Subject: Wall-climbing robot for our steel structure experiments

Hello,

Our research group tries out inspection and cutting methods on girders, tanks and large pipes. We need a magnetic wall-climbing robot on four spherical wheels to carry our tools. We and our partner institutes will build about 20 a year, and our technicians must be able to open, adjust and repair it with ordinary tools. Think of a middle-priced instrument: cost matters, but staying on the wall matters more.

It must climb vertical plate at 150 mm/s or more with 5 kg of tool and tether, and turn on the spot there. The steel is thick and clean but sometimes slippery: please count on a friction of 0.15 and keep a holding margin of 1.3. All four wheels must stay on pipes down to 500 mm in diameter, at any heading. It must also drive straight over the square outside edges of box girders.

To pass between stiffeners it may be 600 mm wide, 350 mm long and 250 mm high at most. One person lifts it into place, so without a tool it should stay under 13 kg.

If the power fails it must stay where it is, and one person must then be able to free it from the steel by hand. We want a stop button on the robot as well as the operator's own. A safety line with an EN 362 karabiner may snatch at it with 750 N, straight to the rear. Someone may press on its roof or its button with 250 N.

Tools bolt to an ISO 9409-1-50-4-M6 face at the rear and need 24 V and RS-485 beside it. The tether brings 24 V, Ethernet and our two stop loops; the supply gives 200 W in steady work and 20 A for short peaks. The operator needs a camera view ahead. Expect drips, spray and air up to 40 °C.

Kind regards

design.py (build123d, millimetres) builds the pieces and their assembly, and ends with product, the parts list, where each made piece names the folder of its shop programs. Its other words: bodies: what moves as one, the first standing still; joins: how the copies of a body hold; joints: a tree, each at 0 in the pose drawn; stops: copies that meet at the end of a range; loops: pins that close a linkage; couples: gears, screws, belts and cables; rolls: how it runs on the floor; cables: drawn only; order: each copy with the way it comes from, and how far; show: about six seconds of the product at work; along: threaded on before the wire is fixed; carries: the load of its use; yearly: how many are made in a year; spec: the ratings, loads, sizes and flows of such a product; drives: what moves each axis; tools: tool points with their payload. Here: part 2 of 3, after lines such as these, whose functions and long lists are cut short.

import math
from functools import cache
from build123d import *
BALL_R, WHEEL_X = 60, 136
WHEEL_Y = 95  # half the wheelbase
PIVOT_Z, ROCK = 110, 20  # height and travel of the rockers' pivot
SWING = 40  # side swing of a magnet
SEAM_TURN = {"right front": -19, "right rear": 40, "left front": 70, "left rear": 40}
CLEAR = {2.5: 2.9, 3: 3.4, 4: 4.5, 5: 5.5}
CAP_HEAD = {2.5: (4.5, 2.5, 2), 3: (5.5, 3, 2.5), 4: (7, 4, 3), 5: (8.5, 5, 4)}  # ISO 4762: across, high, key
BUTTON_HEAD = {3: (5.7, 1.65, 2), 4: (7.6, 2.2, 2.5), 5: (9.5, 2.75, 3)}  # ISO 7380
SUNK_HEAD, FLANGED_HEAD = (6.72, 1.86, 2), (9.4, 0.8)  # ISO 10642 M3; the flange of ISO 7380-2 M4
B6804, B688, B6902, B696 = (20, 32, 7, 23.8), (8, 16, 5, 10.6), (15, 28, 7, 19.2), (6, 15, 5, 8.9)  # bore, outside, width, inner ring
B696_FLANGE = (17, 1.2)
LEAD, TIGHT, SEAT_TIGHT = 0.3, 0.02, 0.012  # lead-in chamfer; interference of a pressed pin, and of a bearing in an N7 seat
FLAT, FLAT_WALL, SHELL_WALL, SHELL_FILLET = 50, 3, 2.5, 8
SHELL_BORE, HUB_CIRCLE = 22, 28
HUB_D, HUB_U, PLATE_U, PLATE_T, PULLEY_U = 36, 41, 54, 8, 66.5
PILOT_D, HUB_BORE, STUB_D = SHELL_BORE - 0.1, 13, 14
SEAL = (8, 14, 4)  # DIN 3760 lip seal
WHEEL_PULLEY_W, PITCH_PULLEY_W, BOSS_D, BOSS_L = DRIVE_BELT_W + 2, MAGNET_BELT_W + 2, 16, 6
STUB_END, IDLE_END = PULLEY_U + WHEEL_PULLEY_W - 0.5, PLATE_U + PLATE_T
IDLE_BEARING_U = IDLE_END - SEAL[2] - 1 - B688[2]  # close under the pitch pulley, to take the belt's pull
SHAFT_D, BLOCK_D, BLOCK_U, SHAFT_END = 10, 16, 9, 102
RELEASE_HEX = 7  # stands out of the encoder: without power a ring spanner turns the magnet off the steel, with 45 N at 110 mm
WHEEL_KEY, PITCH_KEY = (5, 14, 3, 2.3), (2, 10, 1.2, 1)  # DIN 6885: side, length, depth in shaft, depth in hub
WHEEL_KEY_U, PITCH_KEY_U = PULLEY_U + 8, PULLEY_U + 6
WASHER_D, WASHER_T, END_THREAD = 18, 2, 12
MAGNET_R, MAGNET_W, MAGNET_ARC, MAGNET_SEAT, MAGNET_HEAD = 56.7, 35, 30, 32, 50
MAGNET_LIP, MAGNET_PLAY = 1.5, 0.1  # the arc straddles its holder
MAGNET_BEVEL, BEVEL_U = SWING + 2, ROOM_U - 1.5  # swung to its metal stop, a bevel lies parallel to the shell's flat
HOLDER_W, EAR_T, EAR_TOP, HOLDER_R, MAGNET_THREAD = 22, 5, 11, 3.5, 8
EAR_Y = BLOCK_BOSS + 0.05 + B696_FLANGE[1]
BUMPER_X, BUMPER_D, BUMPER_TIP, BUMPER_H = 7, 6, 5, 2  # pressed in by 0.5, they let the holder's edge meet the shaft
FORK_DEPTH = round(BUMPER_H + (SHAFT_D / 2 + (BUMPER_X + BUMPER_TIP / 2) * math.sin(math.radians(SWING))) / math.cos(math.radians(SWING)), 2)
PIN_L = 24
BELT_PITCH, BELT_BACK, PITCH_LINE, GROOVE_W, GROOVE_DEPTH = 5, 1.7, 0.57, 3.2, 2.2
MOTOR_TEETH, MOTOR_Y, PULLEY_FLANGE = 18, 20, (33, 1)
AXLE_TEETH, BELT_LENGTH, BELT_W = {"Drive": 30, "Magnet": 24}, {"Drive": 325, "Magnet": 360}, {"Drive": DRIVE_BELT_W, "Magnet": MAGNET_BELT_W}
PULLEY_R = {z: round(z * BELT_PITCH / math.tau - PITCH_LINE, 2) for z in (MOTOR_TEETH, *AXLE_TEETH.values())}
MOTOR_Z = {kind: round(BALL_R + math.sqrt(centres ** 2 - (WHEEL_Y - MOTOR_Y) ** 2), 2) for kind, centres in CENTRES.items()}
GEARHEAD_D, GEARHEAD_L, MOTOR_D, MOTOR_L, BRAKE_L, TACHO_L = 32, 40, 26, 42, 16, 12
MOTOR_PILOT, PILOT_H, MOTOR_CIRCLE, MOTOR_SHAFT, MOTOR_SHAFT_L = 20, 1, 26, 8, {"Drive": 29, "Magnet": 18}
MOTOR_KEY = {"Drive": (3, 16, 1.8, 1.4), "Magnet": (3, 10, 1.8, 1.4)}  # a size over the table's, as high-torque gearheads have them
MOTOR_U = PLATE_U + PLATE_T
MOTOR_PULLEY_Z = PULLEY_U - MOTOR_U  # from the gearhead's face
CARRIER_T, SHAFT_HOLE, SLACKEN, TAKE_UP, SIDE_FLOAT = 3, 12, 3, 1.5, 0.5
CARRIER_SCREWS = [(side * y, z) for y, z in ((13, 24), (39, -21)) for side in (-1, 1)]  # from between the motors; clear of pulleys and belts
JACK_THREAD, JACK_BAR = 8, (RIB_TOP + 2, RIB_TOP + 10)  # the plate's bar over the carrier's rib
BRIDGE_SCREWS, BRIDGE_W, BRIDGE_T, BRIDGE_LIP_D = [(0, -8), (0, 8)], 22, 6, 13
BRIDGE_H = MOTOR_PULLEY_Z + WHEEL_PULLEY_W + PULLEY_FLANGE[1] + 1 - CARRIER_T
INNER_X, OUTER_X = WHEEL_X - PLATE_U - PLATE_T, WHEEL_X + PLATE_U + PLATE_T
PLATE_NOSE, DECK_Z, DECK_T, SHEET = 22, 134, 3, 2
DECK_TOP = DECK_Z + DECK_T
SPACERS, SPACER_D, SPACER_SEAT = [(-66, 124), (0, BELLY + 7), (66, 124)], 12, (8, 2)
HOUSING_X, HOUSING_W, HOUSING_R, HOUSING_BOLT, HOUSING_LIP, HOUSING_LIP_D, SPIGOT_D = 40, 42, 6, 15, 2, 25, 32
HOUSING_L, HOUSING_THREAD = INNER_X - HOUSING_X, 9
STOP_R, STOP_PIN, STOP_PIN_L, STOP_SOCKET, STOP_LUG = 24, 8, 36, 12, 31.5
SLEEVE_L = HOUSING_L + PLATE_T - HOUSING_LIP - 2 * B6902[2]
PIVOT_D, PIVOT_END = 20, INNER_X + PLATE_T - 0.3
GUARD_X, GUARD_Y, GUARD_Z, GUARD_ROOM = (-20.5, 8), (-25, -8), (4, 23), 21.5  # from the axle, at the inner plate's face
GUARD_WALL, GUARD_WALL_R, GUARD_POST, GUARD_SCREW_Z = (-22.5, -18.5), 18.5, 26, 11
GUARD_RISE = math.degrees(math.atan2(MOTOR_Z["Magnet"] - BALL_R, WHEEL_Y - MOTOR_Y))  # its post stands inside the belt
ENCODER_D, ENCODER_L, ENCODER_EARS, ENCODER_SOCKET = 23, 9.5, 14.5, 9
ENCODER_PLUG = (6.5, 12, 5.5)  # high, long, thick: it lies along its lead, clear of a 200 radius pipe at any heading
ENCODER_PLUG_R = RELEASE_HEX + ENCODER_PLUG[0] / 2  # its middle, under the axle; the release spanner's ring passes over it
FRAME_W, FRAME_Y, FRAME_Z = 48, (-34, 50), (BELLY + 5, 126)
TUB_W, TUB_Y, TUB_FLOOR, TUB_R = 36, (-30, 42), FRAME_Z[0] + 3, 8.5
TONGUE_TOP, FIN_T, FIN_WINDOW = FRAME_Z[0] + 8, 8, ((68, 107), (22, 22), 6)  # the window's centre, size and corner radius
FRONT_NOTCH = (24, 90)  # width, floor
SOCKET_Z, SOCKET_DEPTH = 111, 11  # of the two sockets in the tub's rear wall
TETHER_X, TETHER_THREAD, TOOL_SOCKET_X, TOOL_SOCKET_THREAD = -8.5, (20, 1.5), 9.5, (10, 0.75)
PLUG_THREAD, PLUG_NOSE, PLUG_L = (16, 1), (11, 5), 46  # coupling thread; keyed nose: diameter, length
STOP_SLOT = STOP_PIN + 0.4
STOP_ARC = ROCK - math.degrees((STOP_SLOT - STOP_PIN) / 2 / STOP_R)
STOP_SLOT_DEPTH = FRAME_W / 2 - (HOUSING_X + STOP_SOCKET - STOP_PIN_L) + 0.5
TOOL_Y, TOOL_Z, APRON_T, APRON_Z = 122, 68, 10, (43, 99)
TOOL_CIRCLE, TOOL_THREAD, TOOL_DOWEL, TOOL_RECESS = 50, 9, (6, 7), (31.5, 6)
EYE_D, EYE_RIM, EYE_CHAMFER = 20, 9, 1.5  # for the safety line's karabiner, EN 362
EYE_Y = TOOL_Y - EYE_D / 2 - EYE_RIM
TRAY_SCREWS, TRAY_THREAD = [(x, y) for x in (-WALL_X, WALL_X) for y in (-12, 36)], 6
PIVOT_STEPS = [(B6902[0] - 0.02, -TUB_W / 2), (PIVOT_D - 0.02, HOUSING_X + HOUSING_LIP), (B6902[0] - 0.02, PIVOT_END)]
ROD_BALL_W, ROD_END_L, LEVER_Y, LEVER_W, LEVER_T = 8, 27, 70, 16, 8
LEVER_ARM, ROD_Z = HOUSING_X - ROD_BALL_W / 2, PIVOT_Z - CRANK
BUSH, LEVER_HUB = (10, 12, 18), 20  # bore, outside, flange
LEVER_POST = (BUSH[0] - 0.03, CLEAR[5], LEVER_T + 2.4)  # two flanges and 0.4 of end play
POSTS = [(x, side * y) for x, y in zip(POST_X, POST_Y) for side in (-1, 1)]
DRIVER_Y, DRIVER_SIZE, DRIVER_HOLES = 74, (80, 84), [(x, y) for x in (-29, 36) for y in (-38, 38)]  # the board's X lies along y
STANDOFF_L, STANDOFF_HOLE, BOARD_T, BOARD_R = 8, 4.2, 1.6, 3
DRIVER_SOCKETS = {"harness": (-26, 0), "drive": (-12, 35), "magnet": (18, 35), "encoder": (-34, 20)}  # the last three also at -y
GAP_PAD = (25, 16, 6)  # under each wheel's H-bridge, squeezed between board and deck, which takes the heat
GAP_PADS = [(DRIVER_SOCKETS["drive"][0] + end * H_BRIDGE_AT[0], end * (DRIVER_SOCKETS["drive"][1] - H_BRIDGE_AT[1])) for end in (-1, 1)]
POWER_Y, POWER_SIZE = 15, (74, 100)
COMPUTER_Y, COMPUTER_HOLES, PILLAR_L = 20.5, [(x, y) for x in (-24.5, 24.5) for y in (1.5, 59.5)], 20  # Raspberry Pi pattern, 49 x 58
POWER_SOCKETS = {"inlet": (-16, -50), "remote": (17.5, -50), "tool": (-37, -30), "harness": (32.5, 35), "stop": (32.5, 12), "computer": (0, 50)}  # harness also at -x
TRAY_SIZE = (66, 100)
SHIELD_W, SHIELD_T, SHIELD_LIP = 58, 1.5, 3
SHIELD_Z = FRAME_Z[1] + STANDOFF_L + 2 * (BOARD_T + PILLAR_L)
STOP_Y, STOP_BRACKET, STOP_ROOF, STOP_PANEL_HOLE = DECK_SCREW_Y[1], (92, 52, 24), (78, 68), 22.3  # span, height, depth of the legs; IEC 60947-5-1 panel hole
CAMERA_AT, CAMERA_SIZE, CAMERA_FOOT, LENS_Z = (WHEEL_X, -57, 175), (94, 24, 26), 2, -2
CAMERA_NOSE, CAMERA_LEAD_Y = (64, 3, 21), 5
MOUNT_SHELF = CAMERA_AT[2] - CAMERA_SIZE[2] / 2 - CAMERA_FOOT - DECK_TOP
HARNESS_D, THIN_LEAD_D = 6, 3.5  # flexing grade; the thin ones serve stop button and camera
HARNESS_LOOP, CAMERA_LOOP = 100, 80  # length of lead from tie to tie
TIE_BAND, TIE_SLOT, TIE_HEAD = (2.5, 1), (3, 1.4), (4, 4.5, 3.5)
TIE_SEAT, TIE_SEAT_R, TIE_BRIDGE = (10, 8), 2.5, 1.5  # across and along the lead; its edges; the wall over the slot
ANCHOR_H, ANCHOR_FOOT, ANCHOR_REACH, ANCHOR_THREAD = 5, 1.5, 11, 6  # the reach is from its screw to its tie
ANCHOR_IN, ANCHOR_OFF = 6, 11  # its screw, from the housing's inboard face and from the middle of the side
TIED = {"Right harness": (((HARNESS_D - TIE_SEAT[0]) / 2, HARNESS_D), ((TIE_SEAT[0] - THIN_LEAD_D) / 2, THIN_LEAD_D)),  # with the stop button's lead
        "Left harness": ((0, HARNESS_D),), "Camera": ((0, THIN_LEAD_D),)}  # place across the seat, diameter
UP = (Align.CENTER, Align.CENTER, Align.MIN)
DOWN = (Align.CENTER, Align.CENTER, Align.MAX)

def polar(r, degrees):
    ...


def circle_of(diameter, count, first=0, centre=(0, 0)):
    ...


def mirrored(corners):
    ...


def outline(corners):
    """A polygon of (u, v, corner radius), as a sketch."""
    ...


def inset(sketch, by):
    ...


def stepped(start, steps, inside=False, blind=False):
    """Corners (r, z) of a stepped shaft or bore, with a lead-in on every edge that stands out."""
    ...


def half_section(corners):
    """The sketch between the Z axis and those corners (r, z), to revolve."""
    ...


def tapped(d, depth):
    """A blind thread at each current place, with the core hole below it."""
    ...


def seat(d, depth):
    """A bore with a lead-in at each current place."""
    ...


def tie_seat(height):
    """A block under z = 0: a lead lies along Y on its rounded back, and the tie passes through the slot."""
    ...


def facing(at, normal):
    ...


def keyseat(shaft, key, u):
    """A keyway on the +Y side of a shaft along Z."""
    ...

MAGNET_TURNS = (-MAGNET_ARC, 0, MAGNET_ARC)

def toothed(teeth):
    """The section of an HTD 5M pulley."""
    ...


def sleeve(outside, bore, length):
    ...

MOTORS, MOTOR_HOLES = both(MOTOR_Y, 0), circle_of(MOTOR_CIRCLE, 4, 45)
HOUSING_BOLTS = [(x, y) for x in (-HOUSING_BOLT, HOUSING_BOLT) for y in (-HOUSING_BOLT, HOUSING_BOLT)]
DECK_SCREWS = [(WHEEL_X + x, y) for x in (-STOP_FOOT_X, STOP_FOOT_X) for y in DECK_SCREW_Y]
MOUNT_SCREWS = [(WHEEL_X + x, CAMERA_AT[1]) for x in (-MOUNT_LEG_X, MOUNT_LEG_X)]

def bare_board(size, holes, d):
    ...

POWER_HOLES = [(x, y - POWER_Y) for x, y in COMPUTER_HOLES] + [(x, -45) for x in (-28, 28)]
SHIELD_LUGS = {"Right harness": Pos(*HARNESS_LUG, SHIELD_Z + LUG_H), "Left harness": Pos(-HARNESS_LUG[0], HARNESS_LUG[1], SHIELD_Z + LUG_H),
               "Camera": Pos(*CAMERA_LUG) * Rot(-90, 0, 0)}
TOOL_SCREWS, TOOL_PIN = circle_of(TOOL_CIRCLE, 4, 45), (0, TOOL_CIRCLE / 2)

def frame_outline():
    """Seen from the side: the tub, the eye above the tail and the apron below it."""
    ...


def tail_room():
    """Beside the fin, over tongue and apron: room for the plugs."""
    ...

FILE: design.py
def stop_slot(side):
    with BuildSketch() as s:
        with Locations((0, PIVOT_Z)):
            SlotArc(Edge.make_circle(STOP_R, start_angle=90 - 90 * side - STOP_ARC, end_angle=90 - 90 * side + STOP_ARC), STOP_SLOT)
    return s.sketch


@cache
def make_centre_frame():
    """A tub that carries the pivot shaft. Its tail has the lever below, the tool face behind, and a fin with the eye for the safety line."""
    half = FRAME_W / 2
    with BuildPart() as p:
        extrude(Plane.YZ * frame_outline(), amount=half, both=True)
        extrude(Plane.YZ.offset(half - FIN_T) * tail_room(), amount=-FRAME_W, mode=Mode.SUBTRACT)
        with BuildSketch(Plane.XY.offset(TUB_FLOOR)):
            with Locations((0, sum(TUB_Y) / 2)):
                RectangleRounded(TUB_W, TUB_Y[1] - TUB_Y[0], TUB_R)
        extrude(amount=FRAME_Z[1], mode=Mode.SUBTRACT)
        with BuildSketch(Plane.YZ):
            with Locations(FIN_WINDOW[0]):
                RectangleRounded(*FIN_WINDOW[1], FIN_WINDOW[2])
        extrude(amount=half, mode=Mode.SUBTRACT)
        with Locations((0, TUB_Y[0], FRONT_NOTCH[1])):  # the sockets' leads leave by the front
            Box(FRONT_NOTCH[0], 20, FRAME_Z[1], align=UP, mode=Mode.SUBTRACT)
        for side, bore in ((1, PIVOT_D), (-1, B6902[0])):
            extrude(Plane.YZ.offset(side * half) * stop_slot(side), amount=STOP_SLOT_DEPTH, dir=(-side, 0, 0), mode=Mode.SUBTRACT)
            with Locations(facing((side * half, 0, PIVOT_Z), (side, 0, 0))):
                seat(bore, half)
        for x, (d, pitch) in ((TETHER_X, TETHER_THREAD), (TOOL_SOCKET_X, TOOL_SOCKET_THREAD)):
            with Locations(facing((x, FRAME_Y[1], SOCKET_Z), (0, 1, 0))):
                Cylinder(d / 2, SOCKET_DEPTH, align=DOWN, mode=Mode.SUBTRACT)
                Cylinder((d - pitch) / 2, SOCKET_DEPTH + 6, align=DOWN, mode=Mode.SUBTRACT)
        with Locations(*[(x, y, FRAME_Z[1]) for x, y in TRAY_SCREWS]):
            tapped(3, TRAY_THREAD)
        with Locations((0, LEVER_Y, TONGUE_TOP)):
            Hole(2.5)
        with Locations(facing((half, EYE_Y, FRAME_Z[1]), (1, 0, 0)), facing((half - FIN_T, EYE_Y, FRAME_Z[1]), (-1, 0, 0))):
            CounterSinkHole(EYE_D / 2, EYE_D / 2 + EYE_CHAMFER, FIN_T, 90)
        with Locations(Plane((0, TOOL_Y, TOOL_Z), (-1, 0, 0), (0, 1, 0)).location):
            seat(*TOOL_RECESS)
            with Locations(TOOL_PIN):
                seat(*TOOL_DOWEL)
            with Locations(*TOOL_SCREWS):
                tapped(6, TOOL_THREAD)
    return p.part


@cache
def make_pivot_shaft():
    with BuildPart() as p:
        revolve(half_section(stepped(-PIVOT_END, PIVOT_STEPS)), Axis.Z)
        with Locations(facing((0, 0, -PIVOT_END), (0, 0, -1)), Pos(0, 0, PIVOT_END)):
            tapped(5, END_THREAD)
    return p.part


def lever_outline():
    with BuildSketch() as s:
        SlotCenterToCenter(2 * LEVER_ARM, LEVER_W)
        Circle(LEVER_HUB / 2)
        fillet([v for v in s.vertices() if abs(abs(v.Y) - LEVER_W / 2) < 0.01 and abs(v.X) < LEVER_HUB], 10)
    return s.sketch


@cache
def make_balance_lever():
    with BuildPart() as p:
        extrude(lever_outline(), amount=LEVER_T)
        with Locations(Pos(0, 0, LEVER_T), Rot(180, 0, 0)):
            seat(BUSH[1], LEVER_T)
        with Locations((-LEVER_ARM, 0), (LEVER_ARM, 0)):
            Hole(2.5)
    return p.part


def make_lever_post():
    return sleeve(*LEVER_POST)


def tray_outline():
    with BuildSketch() as s:
        with Locations((0, POWER_Y)):
            RectangleRounded(*TRAY_SIZE, 4)
        with Locations(*TRAY_SCREWS):
            Circle(CLEAR[3] / 2, mode=Mode.SUBTRACT)
        with Locations(*[(x, y + POWER_Y) for x, y in POWER_HOLES]):
            Circle(STANDOFF_HOLE / 2, mode=Mode.SUBTRACT)
    return s.sketch


@cache
def make_board_tray():
    with BuildPart() as p:
        extrude(tray_outline(), amount=SHEET)
    return p.part


# ---------------------------------------------------------------- bought parts

def hex_socket(top, key, depth):
    with BuildSketch(Plane.XY.offset(top - depth)) as s:
        RegularPolygon(key / 2, 6, major_radius=False)
    extrude(s.sketch, amount=depth, mode=Mode.SUBTRACT)


def shank(d, length):
    return [(0.38 * d, -length), (d / 2, 0.12 * d - length), (d / 2, 0)]


@cache
def cap_screw(d, length, head=None):
    across, high, key = head or CAP_HEAD[d]
    with BuildPart() as p:
        revolve(half_section([*shank(d, length), (across / 2, 0), (across / 2, 0.9 * high), (0.45 * across, high)]), Axis.Z)
        hex_socket(high, key, 0.55 * high)
    return p.part


@cache
def button_screw(d, length):
    across, high, key = BUTTON_HEAD[d]
    with BuildPart() as p:
        revolve(half_section([*shank(d, length), (across / 2, 0), (across / 2, high)]), Axis.Z)
        fillet(p.edges().sort_by(Axis.Z)[-1], 0.85 * high)
        hex_socket(high, key, 0.6 * high)
    return p.part


@cache
def flanged_screw(length):
    with BuildPart() as p:
        add(button_screw(4, length))
        Cylinder(FLANGED_HEAD[0] / 2, FLANGED_HEAD[1], align=UP)
    return p.part


@cache
def sunk_screw(length):
    across, high, key = SUNK_HEAD
    with BuildPart() as p:
        revolve(half_section([*shank(3, length)[:2], (1.5, -high), (across / 2, 0)]), Axis.Z)
        hex_socket(0, key, 0.6 * high)
    return p.part


@cache
def set_screw(d, length):
    with BuildPart() as p:
        revolve(half_section(shank(d, length)), Axis.Z)
        hex_socket(0, d / 2, 2)
    return p.part


@cache
def tube(outside, bore, bottom, top):
    with BuildPart() as p:
        with BuildSketch(Plane.XY.offset(bottom)):
            Circle(outside / 2)
            if bore:
                Circle(bore / 2, mode=Mode.SUBTRACT)
        extrude(amount=top - bottom)
    return p.part


@cache
def lathe_part(corners, bore=0):
    with BuildPart() as p:
        revolve(half_section(corners), Axis.Z)
        if bore:
            Hole(bore / 2)
    return p.part


def dowel(d, length):
    return lathe_part(((d / 2 - 0.5, 0), (d / 2, 0.5), (d / 2, length - 0.5), (d / 2 - 0.5, length)))


@cache
def inner_ring(size):
    with BuildPart() as p:
        Cylinder(size[3] / 2, size[2], align=UP)
        revolve(half_section(stepped(0, [(size[0], size[2])], inside=True)), Axis.Z, mode=Mode.SUBTRACT)
    return p.part


def outer_ring(size, flange=None):
    steps = [flange, (size[1], size[2])] if flange else [(size[1], size[2])]
    return lathe_part(tuple(stepped(0, steps)), size[3] + 0.5)


@cache
def make_shaft_seal():
    with BuildPart() as p:
        revolve(half_section(stepped(0, [(SEAL[1] + 0.15, SEAL[2])])), Axis.Z)  # case and lip at their free sizes
        revolve(half_section([(5.8, 0), (5.8, 2.6), (4.9, 2.6), (4.6, 0.8), (SEAL[0] / 2 - 0.2, 0.8), (SEAL[0] / 2 - 0.2, 1.4), (4.6, SEAL[2])]), Axis.Z, mode=Mode.SUBTRACT)
    return p.part


def make_gap_pad():
    with BuildPart() as p:
        Box(*GAP_PAD, align=UP)  # at its free thickness
    return p.part


@cache
def parallel_key(key):
    with BuildPart() as p:
        with BuildSketch():
            SlotOverall(key[1], key[0])
        extrude(amount=key[0])
    return p.part


@cache
def make_magnet():
    """One segment of the Halbach arc, ground to the sphere; its origin is the sphere's centre."""
    with BuildPart() as p:
        with BuildSketch(Plane.YZ):
            half = [(z * math.tan(math.radians(MAGNET_ARC / 2)) - 0.03, -z, 0) for z in (BALL_R, MAGNET_SEAT - MAGNET_LIP)]
            add(outline(half + mirrored(half)))
        extrude(amount=MAGNET_W / 2, both=True)
        with BuildSketch(Plane.XZ):  # the holder lies between two lips
            width = (HOLDER_W + MAGNET_PLAY) / 2
            half = [(width, -MAGNET_SEAT, 0), (width, 1 - MAGNET_SEAT, 0), (width + 1, 2 - MAGNET_SEAT, 0)]
            add(outline(half + mirrored(half)))
        extrude(amount=BALL_R, both=True, mode=Mode.SUBTRACT)
        for side in (-1, 1):
            u, down = polar(1, MAGNET_BEVEL)
            split(bisect_by=Plane((0, 0, 0), z_dir=(side * u, 0, -down)).offset(BEVEL_U), keep=Keep.BOTTOM)
        Sphere(MAGNET_R, rotation=(0, 90, 0), mode=Mode.INTERSECT)
        Cylinder(CLEAR[3] / 2, BALL_R, align=DOWN, mode=Mode.SUBTRACT)
        with Locations((0, 0, -MAGNET_HEAD)):
            Cylinder(3, 10, align=DOWN, mode=Mode.SUBTRACT)
    return p.part


@cache
def gearmotor(braked):
    """Gearhead, motor, brake and encoder behind the mounting face at z = 0."""
    stack = [(GEARHEAD_D, GEARHEAD_L), (MOTOR_D, MOTOR_L), *[(MOTOR_D - 2, BRAKE_L)] * braked, (MOTOR_D, TACHO_L)]
    with BuildPart() as p:
        Cylinder((MOTOR_PILOT - 0.02) / 2, PILOT_H, align=UP)
        z = 0
        for d, length in stack:
            revolve(half_section(stepped(z - length, [(d, z)])), Axis.Z)
            z -= length
        with Locations((0, 0, PILOT_H)):
            Cylinder(MOTOR_SHAFT / 2 + 0.03, PILOT_H + 12, align=DOWN, mode=Mode.SUBTRACT)
        with Locations(*MOTOR_HOLES):
            Cylinder(1.5, 6, align=DOWN, mode=Mode.SUBTRACT)
    return p.part


def motor_key_z(kind):
    return MOTOR_PULLEY_Z + BELT_W[kind] / 2 + 1


@cache
def motor_shaft(kind):
    with BuildPart() as p:
        revolve(half_section(stepped(-11.95, [(MOTOR_SHAFT - 0.01, MOTOR_SHAFT_L[kind])])), Axis.Z)
        extrude(keyseat(MOTOR_SHAFT, MOTOR_KEY[kind], motor_key_z(kind)), amount=3, dir=(0, 1, 0), mode=Mode.SUBTRACT)
    return p.part


@cache
def motor_pulley(kind):
    """Flanged and keyed; a set screw opposite the key keeps its place on the shaft. The teeth begin at z = 0."""
    width, (flange, thick), key = BELT_W[kind] + 2, PULLEY_FLANGE, MOTOR_KEY[kind]
    with BuildPart() as p:
        extrude(toothed(MOTOR_TEETH), amount=width)
        with Locations((0, 0, -thick), (0, 0, width)):
            Cylinder(flange / 2, thick, align=UP)
        Hole(MOTOR_SHAFT / 2)
        Box(MOTOR_SHAFT / 2 + key[3], key[0], 3 * width, align=(Align.MIN, Align.CENTER, Align.CENTER), mode=Mode.SUBTRACT)
        with Locations(facing((0, 0, width / 2), (-1, 0, 0))):
            Cylinder(2, flange / 2, align=UP, mode=Mode.SUBTRACT)
    return p.part


def belt_loop(kind, grow):
    big, small, centres = PULLEY_R[AXLE_TEETH[kind]] + grow, PULLEY_R[MOTOR_TEETH] + grow, math.hypot(WHEEL_Y - MOTOR_Y, MOTOR_Z[kind] - BALL_R)
    wrap = math.degrees(math.acos((big - small) / centres))
    a, b = polar(big, wrap), (centres + polar(small, wrap)[0], polar(small, wrap)[1])
    with BuildSketch() as s:
        with BuildLine():
            ThreePointArc(a, (-big, 0), (a[0], -a[1]))
            Line((a[0], -a[1]), (b[0], -b[1]))
            ThreePointArc((b[0], -b[1]), (centres + small, 0), b)
            Line(b, a)
        make_face()
    return s.sketch, Vector(a), Vector(b)


@cache
def belt(kind):
    """Round the axle at the origin and the motor on +X. Its teeth are drawn on the free spans only"""
    inside, a, b = belt_loop(kind, 0)
    teeth = [a + (b - a).normalized() * along for along in range(14, round((b - a).length) - 11, BELT_PITCH)]
    with BuildPart() as p:
        with BuildSketch():
            add(inside)
            with Locations(*[(t.X, side * (t.Y - 0.55)) for t in teeth for side in (-1, 1)]):
                gaps = Circle(1.5, mode=Mode.PRIVATE)
            add(belt_loop(kind, BELT_BACK)[0] - (inside - gaps), mode=Mode.REPLACE)
        extrude(amount=BELT_W[kind])
    return p.part


@cache
def make_encoder():
    """Stands on z = 0, its ears along Y and its socket toward -X."""
    with BuildPart() as p:
        with BuildSketch():
            SlotCenterToCenter(2 * ENCODER_EARS, 7, rotation=90)
        extrude(amount=2)
        revolve(half_section(stepped(0, [(ENCODER_D, ENCODER_L)])), Axis.Z)
        Cylinder(6.05, 7.5, align=UP, mode=Mode.SUBTRACT)
        Hole(4.5)
        with Locations((0, -ENCODER_EARS), (0, ENCODER_EARS)):
            Hole(CLEAR[3] / 2)
        with Locations((-ENCODER_SOCKET, 0, ENCODER_L)):
            Box(3, 5, 4, align=DOWN, mode=Mode.SUBTRACT)
    return p.part


@cache
def make_encoder_rotor():
    with BuildPart() as p:
        Cylinder(6, 7.15, align=UP)
        with BuildSketch():
            Circle(B688[0] / 2)
            with Locations((0, RELEASE_HEX / 2 + 0.03)):
                Rectangle(B688[0], 2, align=(Align.CENTER, Align.MIN), mode=Mode.SUBTRACT)
        extrude(amount=8, mode=Mode.SUBTRACT)
    return p.part


@cache
def make_encoder_plug():
    with BuildPart() as p:
        with Locations((-ENCODER_PLUG_R, 0, 0)):
            Box(*ENCODER_PLUG, align=UP)
        chamfer(p.edges(), 0.5)
        with Locations((-ENCODER_SOCKET, 0, 0)):
            Box(3 + TIGHT, 5 + TIGHT, 4, align=DOWN)
    return p.part


@cache
def make_rod_end():
    """ISO 12240-4 series K, female M5: the eye's axis is Z and the shank points to +X."""
    with BuildPart() as p:
        Cylinder(9, 6)
        with Locations(facing((ROD_END_L, 0, 0), (1, 0, 0))):
            Cylinder(4.5, 15, align=DOWN)
            Cylinder(3, 20, align=DOWN)
            Cylinder(2.5, 12, align=DOWN, mode=Mode.SUBTRACT)
        Sphere(5.58, mode=Mode.SUBTRACT)
    return p.part


@cache
def make_rod_ball():
    with BuildPart() as p:
        Sphere(5.55)
        Box(12, 12, ROD_BALL_W, mode=Mode.INTERSECT)
        Hole(2.52)
    return p.part


@cache
def nut(d, flats, height):
    with BuildPart() as p:
        with BuildSketch():
            RegularPolygon(flats / 2, 6, major_radius=False)
            Circle(d / 2, mode=Mode.SUBTRACT)
        extrude(amount=height)
    return p.part


@cache
def panel_socket(d, flange, coupling, nose):
    """A round socket that screws into the wall at z = 0, with two flats for a spanner."""
    deep = PLUG_NOSE[1]
    with BuildPart() as p:
        revolve(half_section([(d / 2 - 0.5, -8), (d / 2, -7.5), (d / 2, 0), (flange / 2, 0), (flange / 2, 3.5), (flange / 2 - 0.5, 4)]), Axis.Z)
        with Locations((-flange + 0.5, 0, 1), (flange - 0.5, 0, 1)):
            Box(flange, flange, 4, align=UP, mode=Mode.SUBTRACT)
        with Locations((0, 0, 4)):
            Cylinder(coupling / 2, deep + 1, align=DOWN, mode=Mode.SUBTRACT)
            Cylinder(nose / 2 + 0.05, 2 * deep + 0.5, align=DOWN, mode=Mode.SUBTRACT)
            Box(2, nose / 2 + 1, 2 * deep + 0.5, align=(Align.CENTER, Align.MIN, Align.MAX), mode=Mode.SUBTRACT)
    return p.part


@cache
def make_tether_plug():
    """Keyed nose, coupling screw, cable clamp and bend relief; z = 0 is the socket's face. The coupling turns on the body"""
    nose, deep, coupling = PLUG_NOSE[0] / 2, PLUG_NOSE[1], PLUG_THREAD[0] / 2
    with BuildPart() as p:
        revolve(half_section([(nose - 0.5, -2 * deep), (nose, 0.5 - 2 * deep), (nose, -deep), (coupling, -deep), (coupling, 0),
                              (10.5, 0), (10.5, 24), (9, 26), (9, 34), (6.5, PLUG_L)]), Axis.Z)
        Box(1.9, nose + 0.9, 2 * deep - 1, align=(Align.CENTER, Align.MIN, Align.MAX))
    return p.part


@cache
def make_cable_anchor():
    """A foot with the screw at the origin, and the tie's seat toward +Y."""
    with BuildPart() as p:
        with Locations((0, ANCHOR_REACH / 2)):
            Box(TIE_SEAT[0], ANCHOR_REACH + TIE_SEAT[1], ANCHOR_FOOT, align=UP)
        Hole(CLEAR[3] / 2)
        with Locations((0, ANCHOR_REACH, ANCHOR_H)):
            add(tie_seat(ANCHOR_H))
    return p.part


def tied_outline(leads):
    """Taut round the wall under a seat, and round one lead in its middle or two at its edges."""
    w, (x0, d0), (x1, d1) = TIE_SEAT[0] / 2, leads[0], leads[-1]
    if len(leads) == 1:
        top = [(0, w * math.tan(2 * math.atan(d0 / 2 / w)), d0 / 2)]
    else:
        fall = (d0 - d1) / 2 / (x1 - x0)
        top = [(w, d1 / (1 + fall), d1 / 2), (-w, d0 / (1 - fall), d0 / 2)]
    return outline([(-w, 0, 0), (-w, -TIE_BRIDGE, 0), (w, -TIE_BRIDGE, 0), (w, 0, 0), *top])


@cache
def cable_tie(leads):
    """The seat is z = 0; the head lies on the last lead."""
    with BuildPart() as p:
        extrude(Plane.XZ * inset(tied_outline(leads), -TIE_BAND[1]), amount=TIE_BAND[0] / 2, both=True)
        x, d = leads[-1]
        with Locations((x, 0, d)):
            Box(*TIE_HEAD, align=UP)
        extrude(Plane.XZ * tied_outline(leads), amount=TIE_HEAD[1], both=True, mode=Mode.SUBTRACT)
    return p.part


@cache
def make_pillar():
    with BuildPart() as p:
        with BuildSketch():
            RegularPolygon(2.5, 6, major_radius=False)
        extrude(amount=PILLAR_L)
        revolve(half_section(shank(2.5, 6)), Axis.Z)
        with Locations((0, 0, PILLAR_L)):
            Cylinder(1.25, 7, align=DOWN, mode=Mode.SUBTRACT)
    return p.part


@cache
def make_computer():
    """Single-board computer, its network and USB sockets toward -Y."""
    with BuildPart() as p:
        add(bare_board((56, 85), tuple((x, y - COMPUTER_Y) for x, y in COMPUTER_HOLES), 2.7))
        for x, y, size in ((18, -34, (16, 21, 13.5)), (-1, -36, (14, 17, 16)), (-19, -36, (14, 17, 16)), (24.5, 10, (5, 51, 8.5)), (4, 13, (15, 15, 2.4))):
            with Locations((x, y, BOARD_T)):
                Box(*size, align=UP)
    return p.part


def camera_plan():
    w, d = CAMERA_SIZE[0] / 2, CAMERA_SIZE[1] / 2
    half = [(33, -d, 3), (w, -d + 8, 3), (w - 2, d, 6)]
    return outline(half + mirrored(half))


def camera_window():
    with BuildSketch(Plane.XZ.offset(CAMERA_SIZE[1] / 2 + CAMERA_NOSE[1] - 1)) as s:
        with Locations((0, LENS_Z)):
            RectangleRounded(58, 16, 5)
    return s.sketch


@cache
def make_camera():
    """A bar-shaped webcam that looks to -Y, with a 1/4-20 UNC tripod thread in its foot."""
    w, d, h = CAMERA_SIZE
    with BuildPart() as p:
        extrude(camera_plan(), amount=h / 2, both=True)
        fillet(p.edges().group_by(Axis.Z)[0] + p.edges().group_by(Axis.Z)[-1], 2.5)
        with BuildSketch(Plane.XZ.offset(d / 2 - 2)):  # the raised bezel round the glass
            with Locations((0, LENS_Z)):
                RectangleRounded(CAMERA_NOSE[0], CAMERA_NOSE[2], 7)
        extrude(amount=CAMERA_NOSE[1] + 2)
        fillet(p.edges().group_by(Axis.Y)[0], 1)
        extrude(camera_window(), amount=2, mode=Mode.SUBTRACT)
        with Locations(*[(x, -d / 2, z) for x in (-41, 41) for z in (-6, -3, 0, 3, 6)]):  # microphone grilles
            Box(9, 14, 1, mode=Mode.SUBTRACT)
        with Locations((0, 0, -h / 2 - CAMERA_FOOT)):
            Box(26, 16, 3, align=UP)
            Cylinder(6.35 / 2, 8, align=UP, mode=Mode.SUBTRACT)
    return p.part


@cache
def make_camera_glass():
    with BuildPart() as p:
        extrude(camera_window(), amount=1)
        with BuildSketch(Plane.XZ.offset(CAMERA_SIZE[1] / 2 + CAMERA_NOSE[1])):  # the lens ring
            with Locations((0, LENS_Z)):
                Circle(5)
                Circle(4.2, mode=Mode.SUBTRACT)
        extrude(amount=-0.3, mode=Mode.SUBTRACT)
    return p.part


@cache
def make_stop_switch():
    """The panel's face is z = 0; the contacts lie in the barrel below it."""
    with BuildPart() as p:
        revolve(half_section([(10, -38), (10, -14), (11, -14), (11, 0), (14.5, 0), (14.5, 7), (12, 14)]), Axis.Z)
        with Locations((0, 0, 14)):
            Cylinder(7.05, 13, align=DOWN, mode=Mode.SUBTRACT)
    return p.part


@cache
def make_stop_head():
    with BuildPart() as p:
        with BuildSketch(Plane.XZ):
            with BuildLine():
                Polyline((0, 32), (0, 5), (7, 5), (7, 19), (19, 19), (20, 21), (20, 26))
                ThreePointArc((20, 26), (18.7, 28.6), (16, 30))
                ThreePointArc((16, 30), (8, 31.5), (0, 32))
            make_face()
        revolve(axis=Axis.Z)
    return p.part


# ---------------------------------------------------------------- where each copy stands, and how it gets there

PLACES, BODIES = {}, {"frame": []}
JOINS, JOINTS, STOPS, LOOPS, COUPLES, DRIVES, WHEELS, CABLES, ORDER = ([] for _ in range(9))
OUTWARD, INWARD, OVER = Rot(0, 90, 0), Rot(0, -90, 0), Rot(180, 0, 0)  # a piece's Z points outboard, inboard or down
QUARTER = Rot(0, 0, 90)
SIDES = {"right": 1, "left": -1}
X, Y, Z = (1, 0, 0), (0, 1, 0), (0, 0, 1)
CROSSINGS = {"Right harness": "right rocker", "Left harness": "left rocker", "Camera": "right rocker"}
ANCHORS = {**{f"{side.title()} harness": Pos(sign * (HOUSING_X + ANCHOR_IN), ANCHOR_OFF, PIVOT_Z + HOUSING_W / 2) for side, sign in SIDES.items()},
           "Camera": Pos(HOUSING_X + ANCHOR_IN, -HOUSING_W / 2, PIVOT_Z + ANCHOR_OFF) * Rot(90, 0, 0)}


def fit(piece, place, body):
    PLACES.setdefault(piece, []).append(place)
    name = f"{piece}-{len(PLACES[piece])}"
    BODIES.setdefault(body, []).append(name)
    return name


def place_of(name):
    piece, _, number = name.rpartition("-")
    return PLACES[piece][int(number) - 1]


def point(place, *at):
    return [round(v, 3) for v in (place * Pos(*at)).position]


def way(place, direction=Z):
    return [round(v, 5) for v in (place * Pos(*direction)).position - place.position]


def put(names, direction=None, travel=40):
    """A step of assembly; without a direction the copies come along their own Z, as screws do."""
    names = [names] if isinstance(names, str) else names
    return {"put": names, "from": list(direction or way(place_of(names[0]))), "travel": travel}


def group(name, first, *steps):
    ORDER.append({"group": name, "steps": [{"put": [first]}, *steps]})
    return "@" + name


def bearing(name, place, inside, outside):
    return [fit(f"{name} inner ring", place, inside), fit(f"{name} outer ring", place, outside)]


def hinge(name, on, place, direction=X, **more):
    JOINTS.append({"name": name, "type": "hinge", "on": on, "moves": name, "at": point(place, 0, 0, 0), "axis": list(direction), **more})


def cable(d, *through, finish="black rubber"):
    CABLES.append({"d": d, "finish": finish, "through": [[body, point(place, *at), way(place, direction)] for body, place, at, direction in through]})

def build_wheel(name, rocker, axle):
    """A sphere with its gimbal and magnets."""
    wheel, pitch, swing = f"{name} wheel", f"{name} magnet pitch", f"{name} magnet swing"
    rolled = axle * Rot(SEAM_TURN[name], 0, 0)
    hinge(wheel, rocker, axle)
    hinge(pitch, rocker, axle, range=[-180, 180])
    hinge(swing, pitch, axle, Y, range=[-SWING, SWING], holds_by="load")

    holder = fit("Magnet holder", axle, swing)
    # The arc comes bonded and ground from its maker, and goes on in one move
    arc = [fit("Side magnet" if turn else "Middle magnet", axle * Rot(turn, 0, 0) * Rot(0, 0, 180 * (turn < 0)), swing) for turn in MAGNET_TURNS]
    JOINS.extend([magnet, holder, "glue"] for magnet in arc)
    steps = [put(arc, (0, 0, -1)), *(put(fit("Magnet screw", axle * Rot(turn, 0, 0) * OVER * Pos(0, 0, MAGNET_HEAD), swing)) for turn in MAGNET_TURNS)]
    bumpers = [fit("Bumper", axle * Pos(x, 0, -FORK_DEPTH) * OVER, swing) for x in (-BUMPER_X, BUMPER_X)]
    JOINS.extend([bumper, holder, "glue"] for bumper in bumpers)
    steps.append(put(bumpers, Z))
    for side in (-1, 1):
        rings = bearing("Swing bearing", axle * facing((0, side * (EAR_Y - B696_FLANGE[1]), 0), (0, side, 0)), pitch, swing)
        steps.append({"put": rings, "path": [way(axle, (0, -6 * side, 0)), [0, 0, 30]]})
    gimbal = group(f"{name} magnets", holder, *steps)

    shaft = fit("Pitch shaft", axle * INWARD, pitch)
    pin = fit("Swing pin", axle * facing((0, -PIN_L / 2, 0), Y), pitch)
    lock = fit("Pin screw", axle * Pos(0, 0, BLOCK_D / 2), pitch)
    lean = -way(axle, X)[0]
    STOPS.extend({"joint": swing, "at": side * lean * SWING, "between": [bumper, shaft]} for side, bumper in zip((-1, 1), bumpers))
    hubs, steps = [], []
    for piece, pole, u in (("Idle hub", rolled * INWARD, IDLE_BEARING_U), ("Drive hub", rolled * OUTWARD, HUB_U)):
        hub = fit(piece, pole, wheel)
        rings = bearing("Pitch bearing", pole * Pos(0, 0, u), pitch, wheel)
        JOINS.append([rings[1], hub, "press"])
        inside = [put(rings, way(pole * OVER))]
        if piece == "Idle hub":
            seal = fit("Shaft seal", pole * Pos(0, 0, IDLE_END - SEAL[2]), wheel)
            JOINS.append([seal, hub, "press"])
            inside.append(put(seal))
        steps.append(put(group(f"{name} {piece.lower()}", hub, *inside), way(pole), 60))
        hubs.append(hub)
    # The halves are bedded in flange sealant, on each other and on both hubs; the film is not drawn
    halves = [fit("Shell half", at, wheel) for at in (rolled, rolled * OVER)]
    steps += [put(half, way(place_of(half) * OVER), 90) for half in halves]
    steps += [put([fit("Hub screw", rolled * pole * Pos(x, y, FLAT), wheel) for x, y in circle_of(HUB_CIRCLE, 6)], travel=60) for pole in (INWARD, OUTWARD)]
    WHEELS.append([wheel, *halves])
    return group(f"{name} sphere", shaft, put(gimbal, (0, 0, -1)), put(pin), put(lock), *steps)


# Wheel: 30 mN m at 9000 rpm and 1.35 A, through 166:1 (70%) and 18:30 (95%), give 5.5 N m; the driver's 2.9 A give 12.
#   The belt then pulls 500 N: the bridge's bearing takes two thirds, and the gearhead 180 of the 250 N that it bears at 10 mm.
# Magnet: 26 mN m at 6000 rpm and 0.8 A, through 166:1 and 18:24, give 3.8 N m; the driver's 1.03 A give 5. A release pulls the belt with 195 N.
RATINGS = {"Drive": {"rated": 5.5, "peak": 12, "speed": 190, "brake": True}, "Magnet": {"rated": 3.8, "peak": 5, "speed": 60}}


def build_belt_drives(rocker, kind, seat_at, axles):
    """Two gearmotors on their carrier, and the belts to the axles (joint, place, pulley)."""
    carrier, steps, belts, outboard = fit("Motor carrier", seat_at, rocker), [], [], []
    for joint, axle, big in axles:
        rotor, key = f"{joint} motor", MOTOR_KEY[kind]
        face = min((seat_at * Pos(*at) * Rot(0, 0, 180) for at in MOTORS), key=lambda place: (place.position - axle.position).length)
        motor = [fit(f"{kind} gearmotor", face, rocker), fit(f"{kind} gearmotor shaft", face, rotor)]
        screws = [fit("Motor screw", face * Pos(x, y, CARRIER_T), rocker) for x, y in MOTOR_HOLES]
        feather = fit(f"{kind} motor key", face * Plane((0, MOTOR_SHAFT / 2 - key[2], motor_key_z(kind)), Z, Y).location, rotor)
        pulley = fit(f"{kind} motor pulley", face * Pos(0, 0, MOTOR_PULLEY_Z) * QUARTER, rotor)
        lock = fit("Pulley screw", face * facing((0, -MOTOR_SHAFT / 2 - 6, motor_key_z(kind)), (0, -1, 0)), rotor)
        along = face.position - Vector(point(axle, 0, 0, MOTOR_U))
        belts.append(fit(f"{kind} belt", Plane(point(axle, 0, 0, PULLEY_U + 1), along, way(axle)).location, rocker))
        steps += [put(motor, way(face * OVER), 60), put(screws), put(feather, travel=12), put(pulley), put(lock, travel=14)]
        hinge(rotor, rocker, face)  # the gearhead's output shaft; rotor and planets stay inside the bought unit
        COUPLES.append({"follows": rotor, "drive": joint, "between": [pulley, big], "belt": belts[-1]})
        DRIVES.append({"joint": joint, "by": motor, **RATINGS[kind]})
        if kind == "Drive":
            outboard.append(bearing("Bridge bearing", face * Pos(0, 0, CARRIER_T + BRIDGE_H), rotor, rocker))
    clamps = [fit("Carrier screw", seat_at * Pos(y, z, CARRIER_T), rocker) for y, z in CARRIER_SCREWS]
    # With the carrier let down, each endless belt is hooked over its flanged pulley and slid on the plain one.
    # The jack screw then draws them to 120 N a span (the magnets' to 100), and the four carrier screws are tightened with the belts on.
    steps = [put(group(f"{rocker} {kind.lower()} motors", carrier, *steps), way(seat_at), 140), put(clamps[:2]), *({"put": [band], "in_place": "wound"} for band in belts)]
    if outboard:
        bridge = fit("Motor bridge", seat_at * Pos(0, 0, CARRIER_T), rocker)
        JOINS.extend([rings[1], bridge, "press"] for rings in outboard)
        steps += [put(group(f"{rocker} bridge", bridge, *(put(rings, way(seat_at * OVER)) for rings in outboard)), way(seat_at)),
                  put([fit("Bridge screw", place_of(bridge) * Pos(y, z, BRIDGE_H + BRIDGE_T), rocker) for y, z in BRIDGE_SCREWS], travel=60)]
    return [*steps, put(fit("Jack screw", seat_at * facing((0, JACK_BAR[1], -PLATE_T / 2), Y), rocker)), put(clamps[2:])]


def build_rocker(side, sign):
    rocker, rod = f"{side} rocker", f"{side} tie rod"
    home = Rot(0, 0, 90 - 90 * sign)
    outboard, inboard = way(home, X), way(home, (-1, 0, 0))
    hinge(rocker, "frame", Pos(0, 0, PIVOT_Z), range=[-ROCK, ROCK], holds_by="load", lifted=True)  # uneven steel moves it, with all four wheels in contact
    inner = fit("Inner plate", home * Plane.YZ.offset(INNER_X).location, rocker)
    outer = fit("Outer plate", home * Plane((OUTER_X, 0, 0), (0, -1, 0), (-1, 0, 0)).location, rocker)
    on_inner, on_outer, spheres, pulleys, encoders = [], [], [], [], []
    axles = {"Drive": [], "Magnet": []}

    for end in (-sign, sign):
        name = f"{side} {'front' if end * sign < 0 else 'rear'}"
        wheel, pitch = f"{name} wheel", f"{name} magnet pitch"
        axle = home * Pos(WHEEL_X, end * WHEEL_Y, BALL_R)
        spheres.append(put(build_wheel(name, rocker, axle), outboard, 200))
        for plate, pole, steps in ((inner, INWARD, on_inner), (outer, OUTWARD, on_outer)):
            rings = bearing("Wheel bearing", axle * pole * Pos(0, 0, PLATE_U), wheel, rocker)
            JOINS.append([rings[1], plate, "press"])
            steps.append(put(rings, way(axle * pole * OVER)))

        stub = axle * Rot(SEAM_TURN[name], 0, 0) * OUTWARD
        key = fit("Wheel key", stub * Plane((0, STUB_D / 2 - WHEEL_KEY[2], WHEEL_KEY_U), Z, Y).location, wheel)
        pulley = fit("Wheel pulley", stub * Pos(0, 0, PULLEY_U) * QUARTER, wheel)
        washer = fit("End washer", stub * Pos(0, 0, PULLEY_U + WHEEL_PULLEY_W), wheel)
        screw = fit("End screw", place_of(washer) * Pos(0, 0, WASHER_T), wheel)
        axles["Drive"].append((wheel, axle * OUTWARD, pulley))
        pulleys += [put(key, travel=12), put(pulley), put(washer), put(screw)]

        shaft = axle * INWARD
        key = fit("Pitch key", shaft * Plane((0, B688[0] / 2 - PITCH_KEY[2], PITCH_KEY_U), Z, Y).location, pitch)
        pulley = fit("Pitch pulley", shaft * Pos(0, 0, PULLEY_U) * QUARTER, pitch)
        lock = fit("Boss screw", shaft * facing((BOSS_D / 2, 0, PULLEY_U + PITCH_PULLEY_W + BOSS_L / 2), X), pitch)
        axles["Magnet"].append((pitch, shaft, pulley))
        pulleys += [put(key, travel=12), put(pulley), put(lock)]

        face = home * Pos(INNER_X, end * WHEEL_Y, BALL_R)
        guard = fit("Encoder housing A" if end < 0 else "Encoder housing B", face, rocker)
        wall = face * Pos(GUARD_WALL[0], 0, 0) * INWARD
        inserts = [fit("Small insert", wall * Pos(0, y, 0), rocker) for y in (-ENCODER_EARS, ENCODER_EARS)]
        encoder = [fit("Encoder", wall, rocker), fit("Encoder rotor", wall * Pos(0, 0, 0.3), pitch)]
        plug = fit("Encoder plug", wall * Pos(0, 0, ENCODER_L), rocker)
        JOINS.extend([*([insert, guard, "press"] for insert in inserts), [plug, encoder[0], "press"]])  # the inserts are melted in and the plug latches
        encoders += [put(group(f"{name} encoder housing", guard, put(inserts)), inboard, 60),
                     put(fit("Housing post screw", wall * Pos(*polar(GUARD_POST, -end * (90 - GUARD_RISE))), rocker), travel=60),
                     put(fit("Bracket screw", face * facing((PLATE_T / 2, -end * GUARD_Y[0], GUARD_SCREW_Z), (0, end, 0)), rocker)),
                     put(encoder), put([fit("Small screw", place_of(insert) * Pos(0, 0, 2), rocker) for insert in inserts]), put(plug)]

    drives = {kind: build_belt_drives(rocker, kind, home * Plane((WHEEL_X + out * MOTOR_U, 0, MOTOR_Z[kind]), (0, out, 0), (out, 0, 0)).location, axles[kind])
              for kind, out in (("Drive", 1), ("Magnet", -1))}
    rods = [fit("Spacer rod", home * Pos(WHEEL_X, y, z) * OUTWARD, rocker) for y, z in SPACERS]
    spacer_screws = [[fit("Spacer screw", home * Pos(x, y, z) * pole, rocker) for y, z in SPACERS] for x, pole in ((INNER_X, INWARD), (OUTER_X, OUTWARD))]

    pivot = home * Plane.YZ.offset(HOUSING_X).location * Pos(0, PIVOT_Z)
    housing = fit("Pivot housing", pivot, rocker)
    stop = fit("Stop pin", pivot * Pos(STOP_R, 0, STOP_SOCKET - STOP_PIN_L), rocker)
    first = bearing("Pivot bearing", pivot * Pos(0, 0, HOUSING_LIP), "frame", rocker)
    sleeves = [fit(piece, pivot * Pos(0, 0, HOUSING_LIP + B6902[2]), body) for piece, body in (("Outer sleeve", rocker), ("Inner sleeve", "frame"))]
    second = bearing("Pivot bearing", pivot * Pos(0, 0, HOUSING_LIP + B6902[2] + SLEEVE_L), "frame", rocker)
    JOINS.append([stop, housing, "press"])
    STOPS.extend({"joint": rocker, "at": at, "between": [stop, "Centre frame-1"]} for at in (-ROCK, ROCK))
    anchors = []
    for place in (ANCHORS[name] for name in CROSSINGS if CROSSINGS[name] == rocker):
        anchors += [put(fit("Cable anchor", place, rocker)), put(fit("Small screw", place * Pos(0, 0, ANCHOR_FOOT), rocker))]
    pivot_group = group(f"{side} pivot", housing, put(stop, inboard), *anchors, put(first, travel=60), put(sleeves, travel=60), put(second))
    cap = fit("Bearing cap", pivot * Pos(0, 0, HOUSING_L + PLATE_T), rocker)
    cap_screws = [fit("Cap screw", place_of(cap) * Pos(x, y, SHEET), rocker) for x, y in HOUSING_BOLTS]

    crank = Plane((sign * LEVER_ARM, 0, ROD_Z), Y, inboard).location
    lever = Plane((sign * LEVER_ARM, LEVER_Y, ROD_Z), (0, -1, 0), Z).location
    stud = fit("Tie rod", facing((sign * LEVER_ARM, LEVER_Y / 2 + 18, ROD_Z), Y), rod)
    steps = []
    for eye, body in ((crank, rocker), (lever, "balance lever")):
        along = way(eye, (-1, 0, 0))
        steps += [put(fit("Lock nut", eye * facing((ROD_END_L, 0, 0), X), rod), along), put([fit("Rod end", eye, rod), fit("Rod end ball", eye, body)], along)]
    JOINTS.append({"name": rod, "type": "ball", "on": "balance lever", "moves": rod, "at": point(lever, 0, 0, 0), "axis": list(Z), "range": {"tilt": [-6, 6], "lean": [-6, 6], "turn": [-25, 25]}})
    LOOPS.append({"between": [rod, rocker], "type": "ball", "at": point(crank, 0, 0, 0), "axis": list(X)})
    link = group(rod, stud, *steps)
    crank_screw, lever_screw = (fit("Rod end screw", eye * Pos(0, 0, ROD_BALL_W / 2), body) for eye, body in ((crank, rocker), (lever, "balance lever")))

    closing = group(f"{side} outer plate", outer, *on_outer)
    whole = group(rocker, inner, *on_inner, put(rods, outboard, 140), put(spacer_screws[0]), put(pivot_group, inboard, 60), put(cap, travel=140),
                  put(cap_screws, travel=140), *spheres, put(closing, outboard, 160), put(spacer_screws[1]), *pulleys, *drives["Magnet"], *encoders,
                  put(link, inboard), put(crank_screw))
    washer = fit("End washer", place_of(cap), "frame")
    screw = fit("End screw", place_of(washer) * Pos(0, 0, WASHER_T), "frame")
    return [put(whole, outboard, 120), put(washer, travel=170), put(screw, travel=170), put(lever_screw, travel=120), *drives["Drive"]]


def build_deck(side, sign):
    """The two decks with the driver board, on the right also camera and stop button, and the cover over it all."""
    rocker, top = f"{side} rocker", DECK_TOP
    deck, front = (fit(piece, Pos(0, 0, DECK_Z) if sign > 0 else Pos(0, 0, top) * Rot(0, 180, 0), rocker) for piece in ("Deck", "Front deck"))
    board = Pos(sign * WHEEL_X, DRIVER_Y, DECK_Z + STANDOFF_L) * QUARTER
    standoffs = [fit("Deck standoff", board * Pos(x, y, -STANDOFF_L), rocker) for x, y in DRIVER_HOLES]
    JOINS.extend([standoff, deck, "press"] for standoff in standoffs)  # self-clinching
    pads = [fit("Thermal pad", board * Pos(x, y, DECK_T - STANDOFF_L), rocker) for x, y in GAP_PADS]
    JOINS.extend([pad, deck, "glue"] for pad in pads)  # self-adhesive
    with_board = group(f"{side} deck", deck, put(standoffs, (0, 0, -1)), put(pads), put(fit("Driver board", board, rocker)),
                       put([fit("Small screw", board * Pos(x, y, BOARD_T), rocker) for x, y in DRIVER_HOLES]))
    steps = [{"put": [with_board], "path": [[0, 8, 0], [0, 0, 80]]}]
    if sign > 0:
        camera = [fit(piece, Pos(*CAMERA_AT), rocker) for piece in ("Camera", "Camera glass")]
        mount = fit("Camera mount", Pos(*CAMERA_AT[:2], top), rocker)
        tripod = fit("Tripod screw", place_of(mount) * Pos(0, 0, MOUNT_SHELF - 3) * OVER, rocker)
        inserts = [fit("Small insert", Pos(x, y, top) * OVER, rocker) for x, y in MOUNT_SCREWS]
        JOINS.extend([insert, mount, "press"] for insert in inserts)  # melted in
        panel = Pos(WHEEL_X, STOP_Y, top + STOP_BRACKET[1])
        button = [fit("Stop switch", panel, rocker), fit("Stop button", panel, "stop button")]
        stand = fit("Stop bracket", Pos(WHEEL_X, STOP_Y, top), rocker)
        ring = fit("Stop switch nut", panel * Pos(0, 0, -DECK_T) * OVER, rocker)
        JOINTS.append({"name": "stop button", "type": "slide", "on": rocker, "moves": "stop button", "at": point(panel, 0, 0, 0), "axis": list(Z), "range": [-4, 0], "holds_by": button})
        steps.append(put(group("stop button", stand, put(button, travel=60), put(ring, travel=60)), Z, 80))
        front = group("front deck", front, put(group("camera", mount, put(inserts), put(camera, travel=60), put(tripod)), Z),
                      put([fit("Bracket screw", place_of(insert) * Pos(0, 0, DECK_T), rocker) for insert in inserts]))
    screws = [fit("Deck screw", Pos(sign * x, end * y, top + DECK_T * (sign > 0 and end * y == STOP_Y)), rocker) for x, y in DECK_SCREWS for end in (-1, 1)]
    steps += [put(front, Z, 80), put(screws, travel=100)]
    cover = fit(f"Cover {side}", Pos(), rocker)
    inserts = [fit("Cover insert", Pos(sign * x, y, top) * OVER, rocker) for x, y in POSTS]
    JOINS.extend([insert, cover, "press"] for insert in inserts)  # melted in
    closing = [put(group(f"{side} cover", cover, put(inserts, travel=120)), Z, 200),
               put([fit("Cover screw", place_of(insert) * Pos(0, 0, DECK_T), rocker) for insert in inserts], travel=130)]
    return steps, closing


def build_frame():
    frame = fit("Centre frame", Pos(), "frame")
    shaft = fit("Pivot shaft", Pos(0, 0, PIVOT_Z) * OUTWARD, "frame")
    spacer = fit("Pivot spacer", Pos(-FRAME_W / 2, 0, PIVOT_Z) * INWARD, "frame")
    pin = Pos(0, LEVER_Y, FRAME_Z[0]) * OVER
    hinge("balance lever", "frame", pin, Z)
    lever = fit("Balance lever", pin * Pos(0, 0, 1), "balance lever")
    bushes = [fit("Lever bush", at, "balance lever") for at in (place_of(lever) * OVER, place_of(lever) * Pos(0, 0, LEVER_T))]
    JOINS.extend([bush, lever, "press"] for bush in bushes)
    washer = fit("End washer", pin * Pos(0, 0, LEVER_POST[2]), "frame")
    sockets = [fit(piece, Plane((x, FRAME_Y[1], SOCKET_Z), (-1, 0, 0), Y).location, "frame") for piece, x in (("Tether socket", TETHER_X), ("Tool socket", TOOL_SOCKET_X))]
    plug = fit("Tether plug", place_of(sockets[0]) * Pos(0, 0, 4), "frame")
    steps = [{"put": [frame]}, put(shaft, travel=160), put(spacer, travel=90), put(fit("Lever post", pin, "frame"), travel=60),
             put(group("lever", lever, *map(put, bushes)), way(pin), 60), put(washer, travel=60),
             put(fit("Lever screw", place_of(washer) * Pos(0, 0, WASHER_T), "frame"), travel=60), *(put(socket, travel=100) for socket in sockets)]

    tray = fit("Board tray", Pos(0, 0, FRAME_Z[1]), "frame")
    standoffs = [fit("Tray standoff", Pos(x, y + POWER_Y, FRAME_Z[1]), "frame") for x, y in POWER_HOLES]
    JOINS.extend([standoff, tray, "press"] for standoff in standoffs)
    top = FRAME_Z[1] + STANDOFF_L + BOARD_T
    boards = [put(group("tray", tray, put(standoffs, (0, 0, -1))), Z),
              put([fit("Small screw", Pos(x, y, FRAME_Z[1] + SHEET), "frame") for x, y in TRAY_SCREWS]),
              put(fit("Power board", Pos(0, POWER_Y, top - BOARD_T), "frame")),
              put([fit("Board screw", Pos(x, y + POWER_Y, top), "frame") for x, y in POWER_HOLES[4:]]),
              put([fit("Pillar", Pos(x, y, top), "frame") for x, y in COMPUTER_HOLES]),
              put(fit("Computer", Pos(0, COMPUTER_Y, top + PILLAR_L), "frame")),
              put([fit("Pillar", Pos(x, y, SHIELD_Z - PILLAR_L), "frame") for x, y in COMPUTER_HOLES]),
              put(fit("Drip shield", Pos(), "frame"), travel=80),
              put([fit("Board screw", Pos(x, y, SHIELD_Z + SHIELD_T), "frame") for x, y in COMPUTER_HOLES]), put(plug, travel=100)]
    return steps, boards


def tie_places(name):
    return SHIELD_LUGS[name], ANCHORS[name] * Pos(0, ANCHOR_REACH, ANCHOR_H)


def build_ties():
    """Both ends of each service loop, tied once the leads are plugged in."""
    steps = []
    for name, rocker in CROSSINGS.items():
        anchor = f"Cable anchor-{PLACES['Cable anchor'].index(ANCHORS[name]) + 1}"
        for place, body, holder in zip(tie_places(name), ("frame", rocker), ("Drip shield-1", anchor)):
            tie = fit(f"{name} cable tie", place, body)
            JOINS.append([tie, holder, "tie"])
            steps.append({"put": [tie], "in_place": "tied"})
    return steps


def service_loop(name, length, lead=0):
    """A lead's way from its tie on the frame to its tie on the rocker: two parallel legs and a half circle."""
    across, d = TIED[name][lead]
    start, end = (Vector(point(place, across, 0, d / 2)) for place in tie_places(name))
    out = -Vector(way(ANCHORS[name], Y))
    ahead = (start - end).dot(out)
    spoke = (start - end - out * ahead) / 2
    centre = start - spoke + out * (length - ahead - math.pi * spoke.length) / 2
    radial = lambda degrees: spoke * polar(1, degrees)[0] + out * polar(spoke.length, degrees)[1]
    rows = [("frame", start, out), ("frame", centre + radial(45), radial(135)), (CROSSINGS[name], centre + radial(135), radial(225)), (CROSSINGS[name], end, -out)]
    return [(body, Pos(), at, direction.normalized()) for body, at, direction in rows]


# Supply rails
#   24 V tether, 2 x 2.5 mm2, 8 A running and 15 A in a turn: plug, socket, flat twin lead of 3.4 x 6.8, 15 A fuse on the power board.
#   The operator's supply takes back what a descent feeds in.
#   24 V motor rail, behind two 16 A relays in series: one harness to each driver board, 8 A peak on two pairs of cores.
#   24 V, 2 A fuse, ahead of the relays: tool socket, with RS-485, for a tool's sensors; a torch brings its own lead.
#   24 V, 1 A fuse: both stop loops.
#   5 V, 3 A from the power board's converter, behind a 2 A fuse and ahead of the relays: computer and camera.
#   5 V and 3.3 V on each driver board, from the motor rail: its controller and encoders.
# Drives and inputs
#   Wheel motors, limited to 2.9 A, and magnet motors, limited to 1.03 A: one DRV8871 each on their rocker's board, by an 8-core motor lead.
#   Brakes, 24 V 0.1 A, closed without current: a 0.5 A fuse and a MOSFET each on the motor rail, by the same lead, as are the optical encoders.
#   Absolute encoders: SPI of their rocker's controller, by a 6-core lead.
#   Two stop loops, each through one contact of the operator's button and one of the robot's, feed one relay each. When either opens,
#   the motor rail is cut: the brakes close, and the magnets stay turned to the steel by their own pull. The rail stays off until the
#   operator resets it; the computer reads the voltage behind each relay, and refuses the reset if one has stuck. The rail is charged
#   through a resistor before it gets the full supply.
#   Camera: USB to the computer. Computer: Ethernet in the tether; RS-485, reset and the inertial sensor by a flat lead to the power board.
#   The RS-485 pair has a TVS array at each socket by which it leaves a board.
# Each lead ends in a keyed plug; those on the boards and the computer are not drawn
def lay_cables():
    back, down, left, here = (0, -1, 0), (0, 0, -1), (-1, 0, 0), Pos()
    on = lambda body, place, *rows: [(body, place, at, direction) for at, direction in rows]
    power_z, driver_z, computer_z = FRAME_Z[1] + STANDOFF_L + BOARD_T + 4, DECK_Z + STANDOFF_L + BOARD_T, FRAME_Z[1] + STANDOFF_L + PILLAR_L + 10
    socket = {name: (x, y + POWER_Y, power_z + 4 * (name in ("harness", "stop"))) for name, (x, y) in POWER_SOCKETS.items()}
    inside = FRAME_Y[1] - 8
    cable(10, *on("frame", here, ((TETHER_X, FRAME_Y[1] + 4 + PLUG_L, SOCKET_Z), Y), ((TETHER_X, 128, SOCKET_Z), Y), ((20, 210, 58), (0.3, 0.5, -0.8)),
                  ((110, 248, 5), (1, 0.15, 0)), ((220, 297, 5), (0.6, 0.8, 0)), ((290, 390, 5), (0.6, 0.8, 0))))
    for d, start, x, end, reach in ((3.4, -3.5, -3, socket["inlet"], -62), (3, 5, 8, socket["remote"], -56), (4, 1.2, 3, (18, COMPUTER_Y - 44.5, computer_z), -66)):
        cable(d, *on("frame", here, ((TETHER_X + start, inside, SOCKET_Z), back), ((x, 0, 95), back), ((x, -34, 97), (0, -1, 0.2)),
                     (((x + end[0]) / 2, reach, (end[2] + 98) / 2), Z), (end, Y)))
    cable(3, *on("frame", here, ((TOOL_SOCKET_X, inside, SOCKET_Z), back), ((12, 0, 89), (-0.3, -1, 0)), ((-8, -30, 103), (-0.3, -1, 0.4)), ((-26, -46, 116), (-1, 0, 0.5)),
                 ((-50, -28, 137), Y), (socket["tool"], X)))
    cable(1.5, *on("frame", here, (Vector(socket["computer"]) - (0, 3, 0), Y), ((2, 73, 150), Z), ((6, 62, 169), back), ((22, 45, 169), X)))
    cable(THIN_LEAD_D, *on("frame", here, ((-1, COMPUTER_Y - 44.5, computer_z), back), ((14, -44, 165), (1, -0.6, -0.1))), *service_loop("Camera", CAMERA_LOOP),
          *on("right rocker", here, ((46, -42, 158), (0.25, -0.6, 0.75)), ((66, -52, 174), (1, 0, 0.15)),
              ((CAMERA_AT[0] - CAMERA_SIZE[0] / 2 + 2, CAMERA_AT[1] + CAMERA_LEAD_Y, CAMERA_AT[2]), X)))
    cable(THIN_LEAD_D, *on("frame", here, (socket["stop"], Z), ((34.5, 32, 174), Z)), *service_loop("Right harness", HARNESS_LOOP, lead=1),
          *on("right rocker", here, ((53, 55, 160), (0.3, 0.3, 1)), ((72, 60, 174), X), ((96, 61, 170), (1, 0.4, -0.4)), ((WHEEL_X - 10, STOP_Y, 158), X)))
    for side, sign in SIDES.items():
        rocker = f"{side} rocker"
        along = lambda body, *rows: on(body, here, *(((sign * x, y, z), (sign * u, v, w)) for (x, y, z), (u, v, w) in rows))
        plug = lambda name, out, high: ((WHEEL_X + out * DRIVER_SOCKETS[name][1], DRIVER_Y + DRIVER_SOCKETS[name][0], driver_z + high), down)
        cable(HARNESS_D, *along("frame", (socket["harness"], Z), ((33, 50, 161), Z)), *service_loop(f"{side.title()} harness", HARNESS_LOOP),
              *along(rocker, ((46, 49, 160), (0.15, 0.2, 1)), ((72, 52, 182), X), ((112, 50, 177), X), plug("harness", 0, 10)))
        tail, z = WHEEL_X + MOTOR_U - GEARHEAD_L - MOTOR_L - BRAKE_L - TACHO_L + 3, MOTOR_Z["Drive"]
        rim = polar(MOTOR_D / 2, 45)[0]
        cable(4, *along(rocker, ((tail, MOTOR_Y + rim, z + rim), (0, 1, 1)), ((91, 40, 152), (0.1, 0.5, 1)), ((97, 51, 165), (0.4, 1, 0)), plug("drive", -1, 7)))
        cable(4, *along(rocker, ((tail + 4, rim - MOTOR_Y, z - rim), (0.6, 1, -1)), ((125, 2, 107), X), ((168, 24, 107), (1, 0.8, 0)), ((184, 42, 132), Z),
                        ((183, 43, 152), Z), ((177, 52, 165), (-0.6, 1, 0)), plug("drive", 1, 7)))
        tail, z = WHEEL_X - MOTOR_U + GEARHEAD_L + MOTOR_L + TACHO_L / 2, MOTOR_Z["Magnet"]
        cable(4, *along(rocker, ((tail, MOTOR_Y + rim, z + rim), (0, 1, 0.6)), ((165, 60, 177), Y), ((170, 80, 173), (0.1, 1, -0.6)), plug("magnet", 1, 7)))
        cable(4, *along(rocker, ((tail, rim - MOTOR_Y, z + rim), (0, 1, 1)), ((152, 20, 183), (-0.3, 1, 0)), ((128, 60, 170), (-1, 0.9, -0.2)), ((108, 80, 170), (-0.6, 1, -0.2)),
                        plug("magnet", -1, 7)))
        for end in (-1, 1):
            rising = [((39, end * (WHEEL_Y - ENCODER_PLUG[1] / 2), BALL_R - ENCODER_PLUG_R), (0, -end, 0)), ((52, end * 60, 66), (0.1, -0.3 * end, 1)), ((53, end * 56, 128), Z)]
            over = [((72, 57, 160), X), ((102, 42, 170), (1, -0.3, 0))] if end > 0 else [((50, -20, 156), Y), ((52, 36, 158), (0.2, 1, 0.1)), ((76, 51, 167), X), ((138, 39, 171), X)]
            cable(3, *along(rocker, *rising, *over, plug("encoder", -end, 6)))
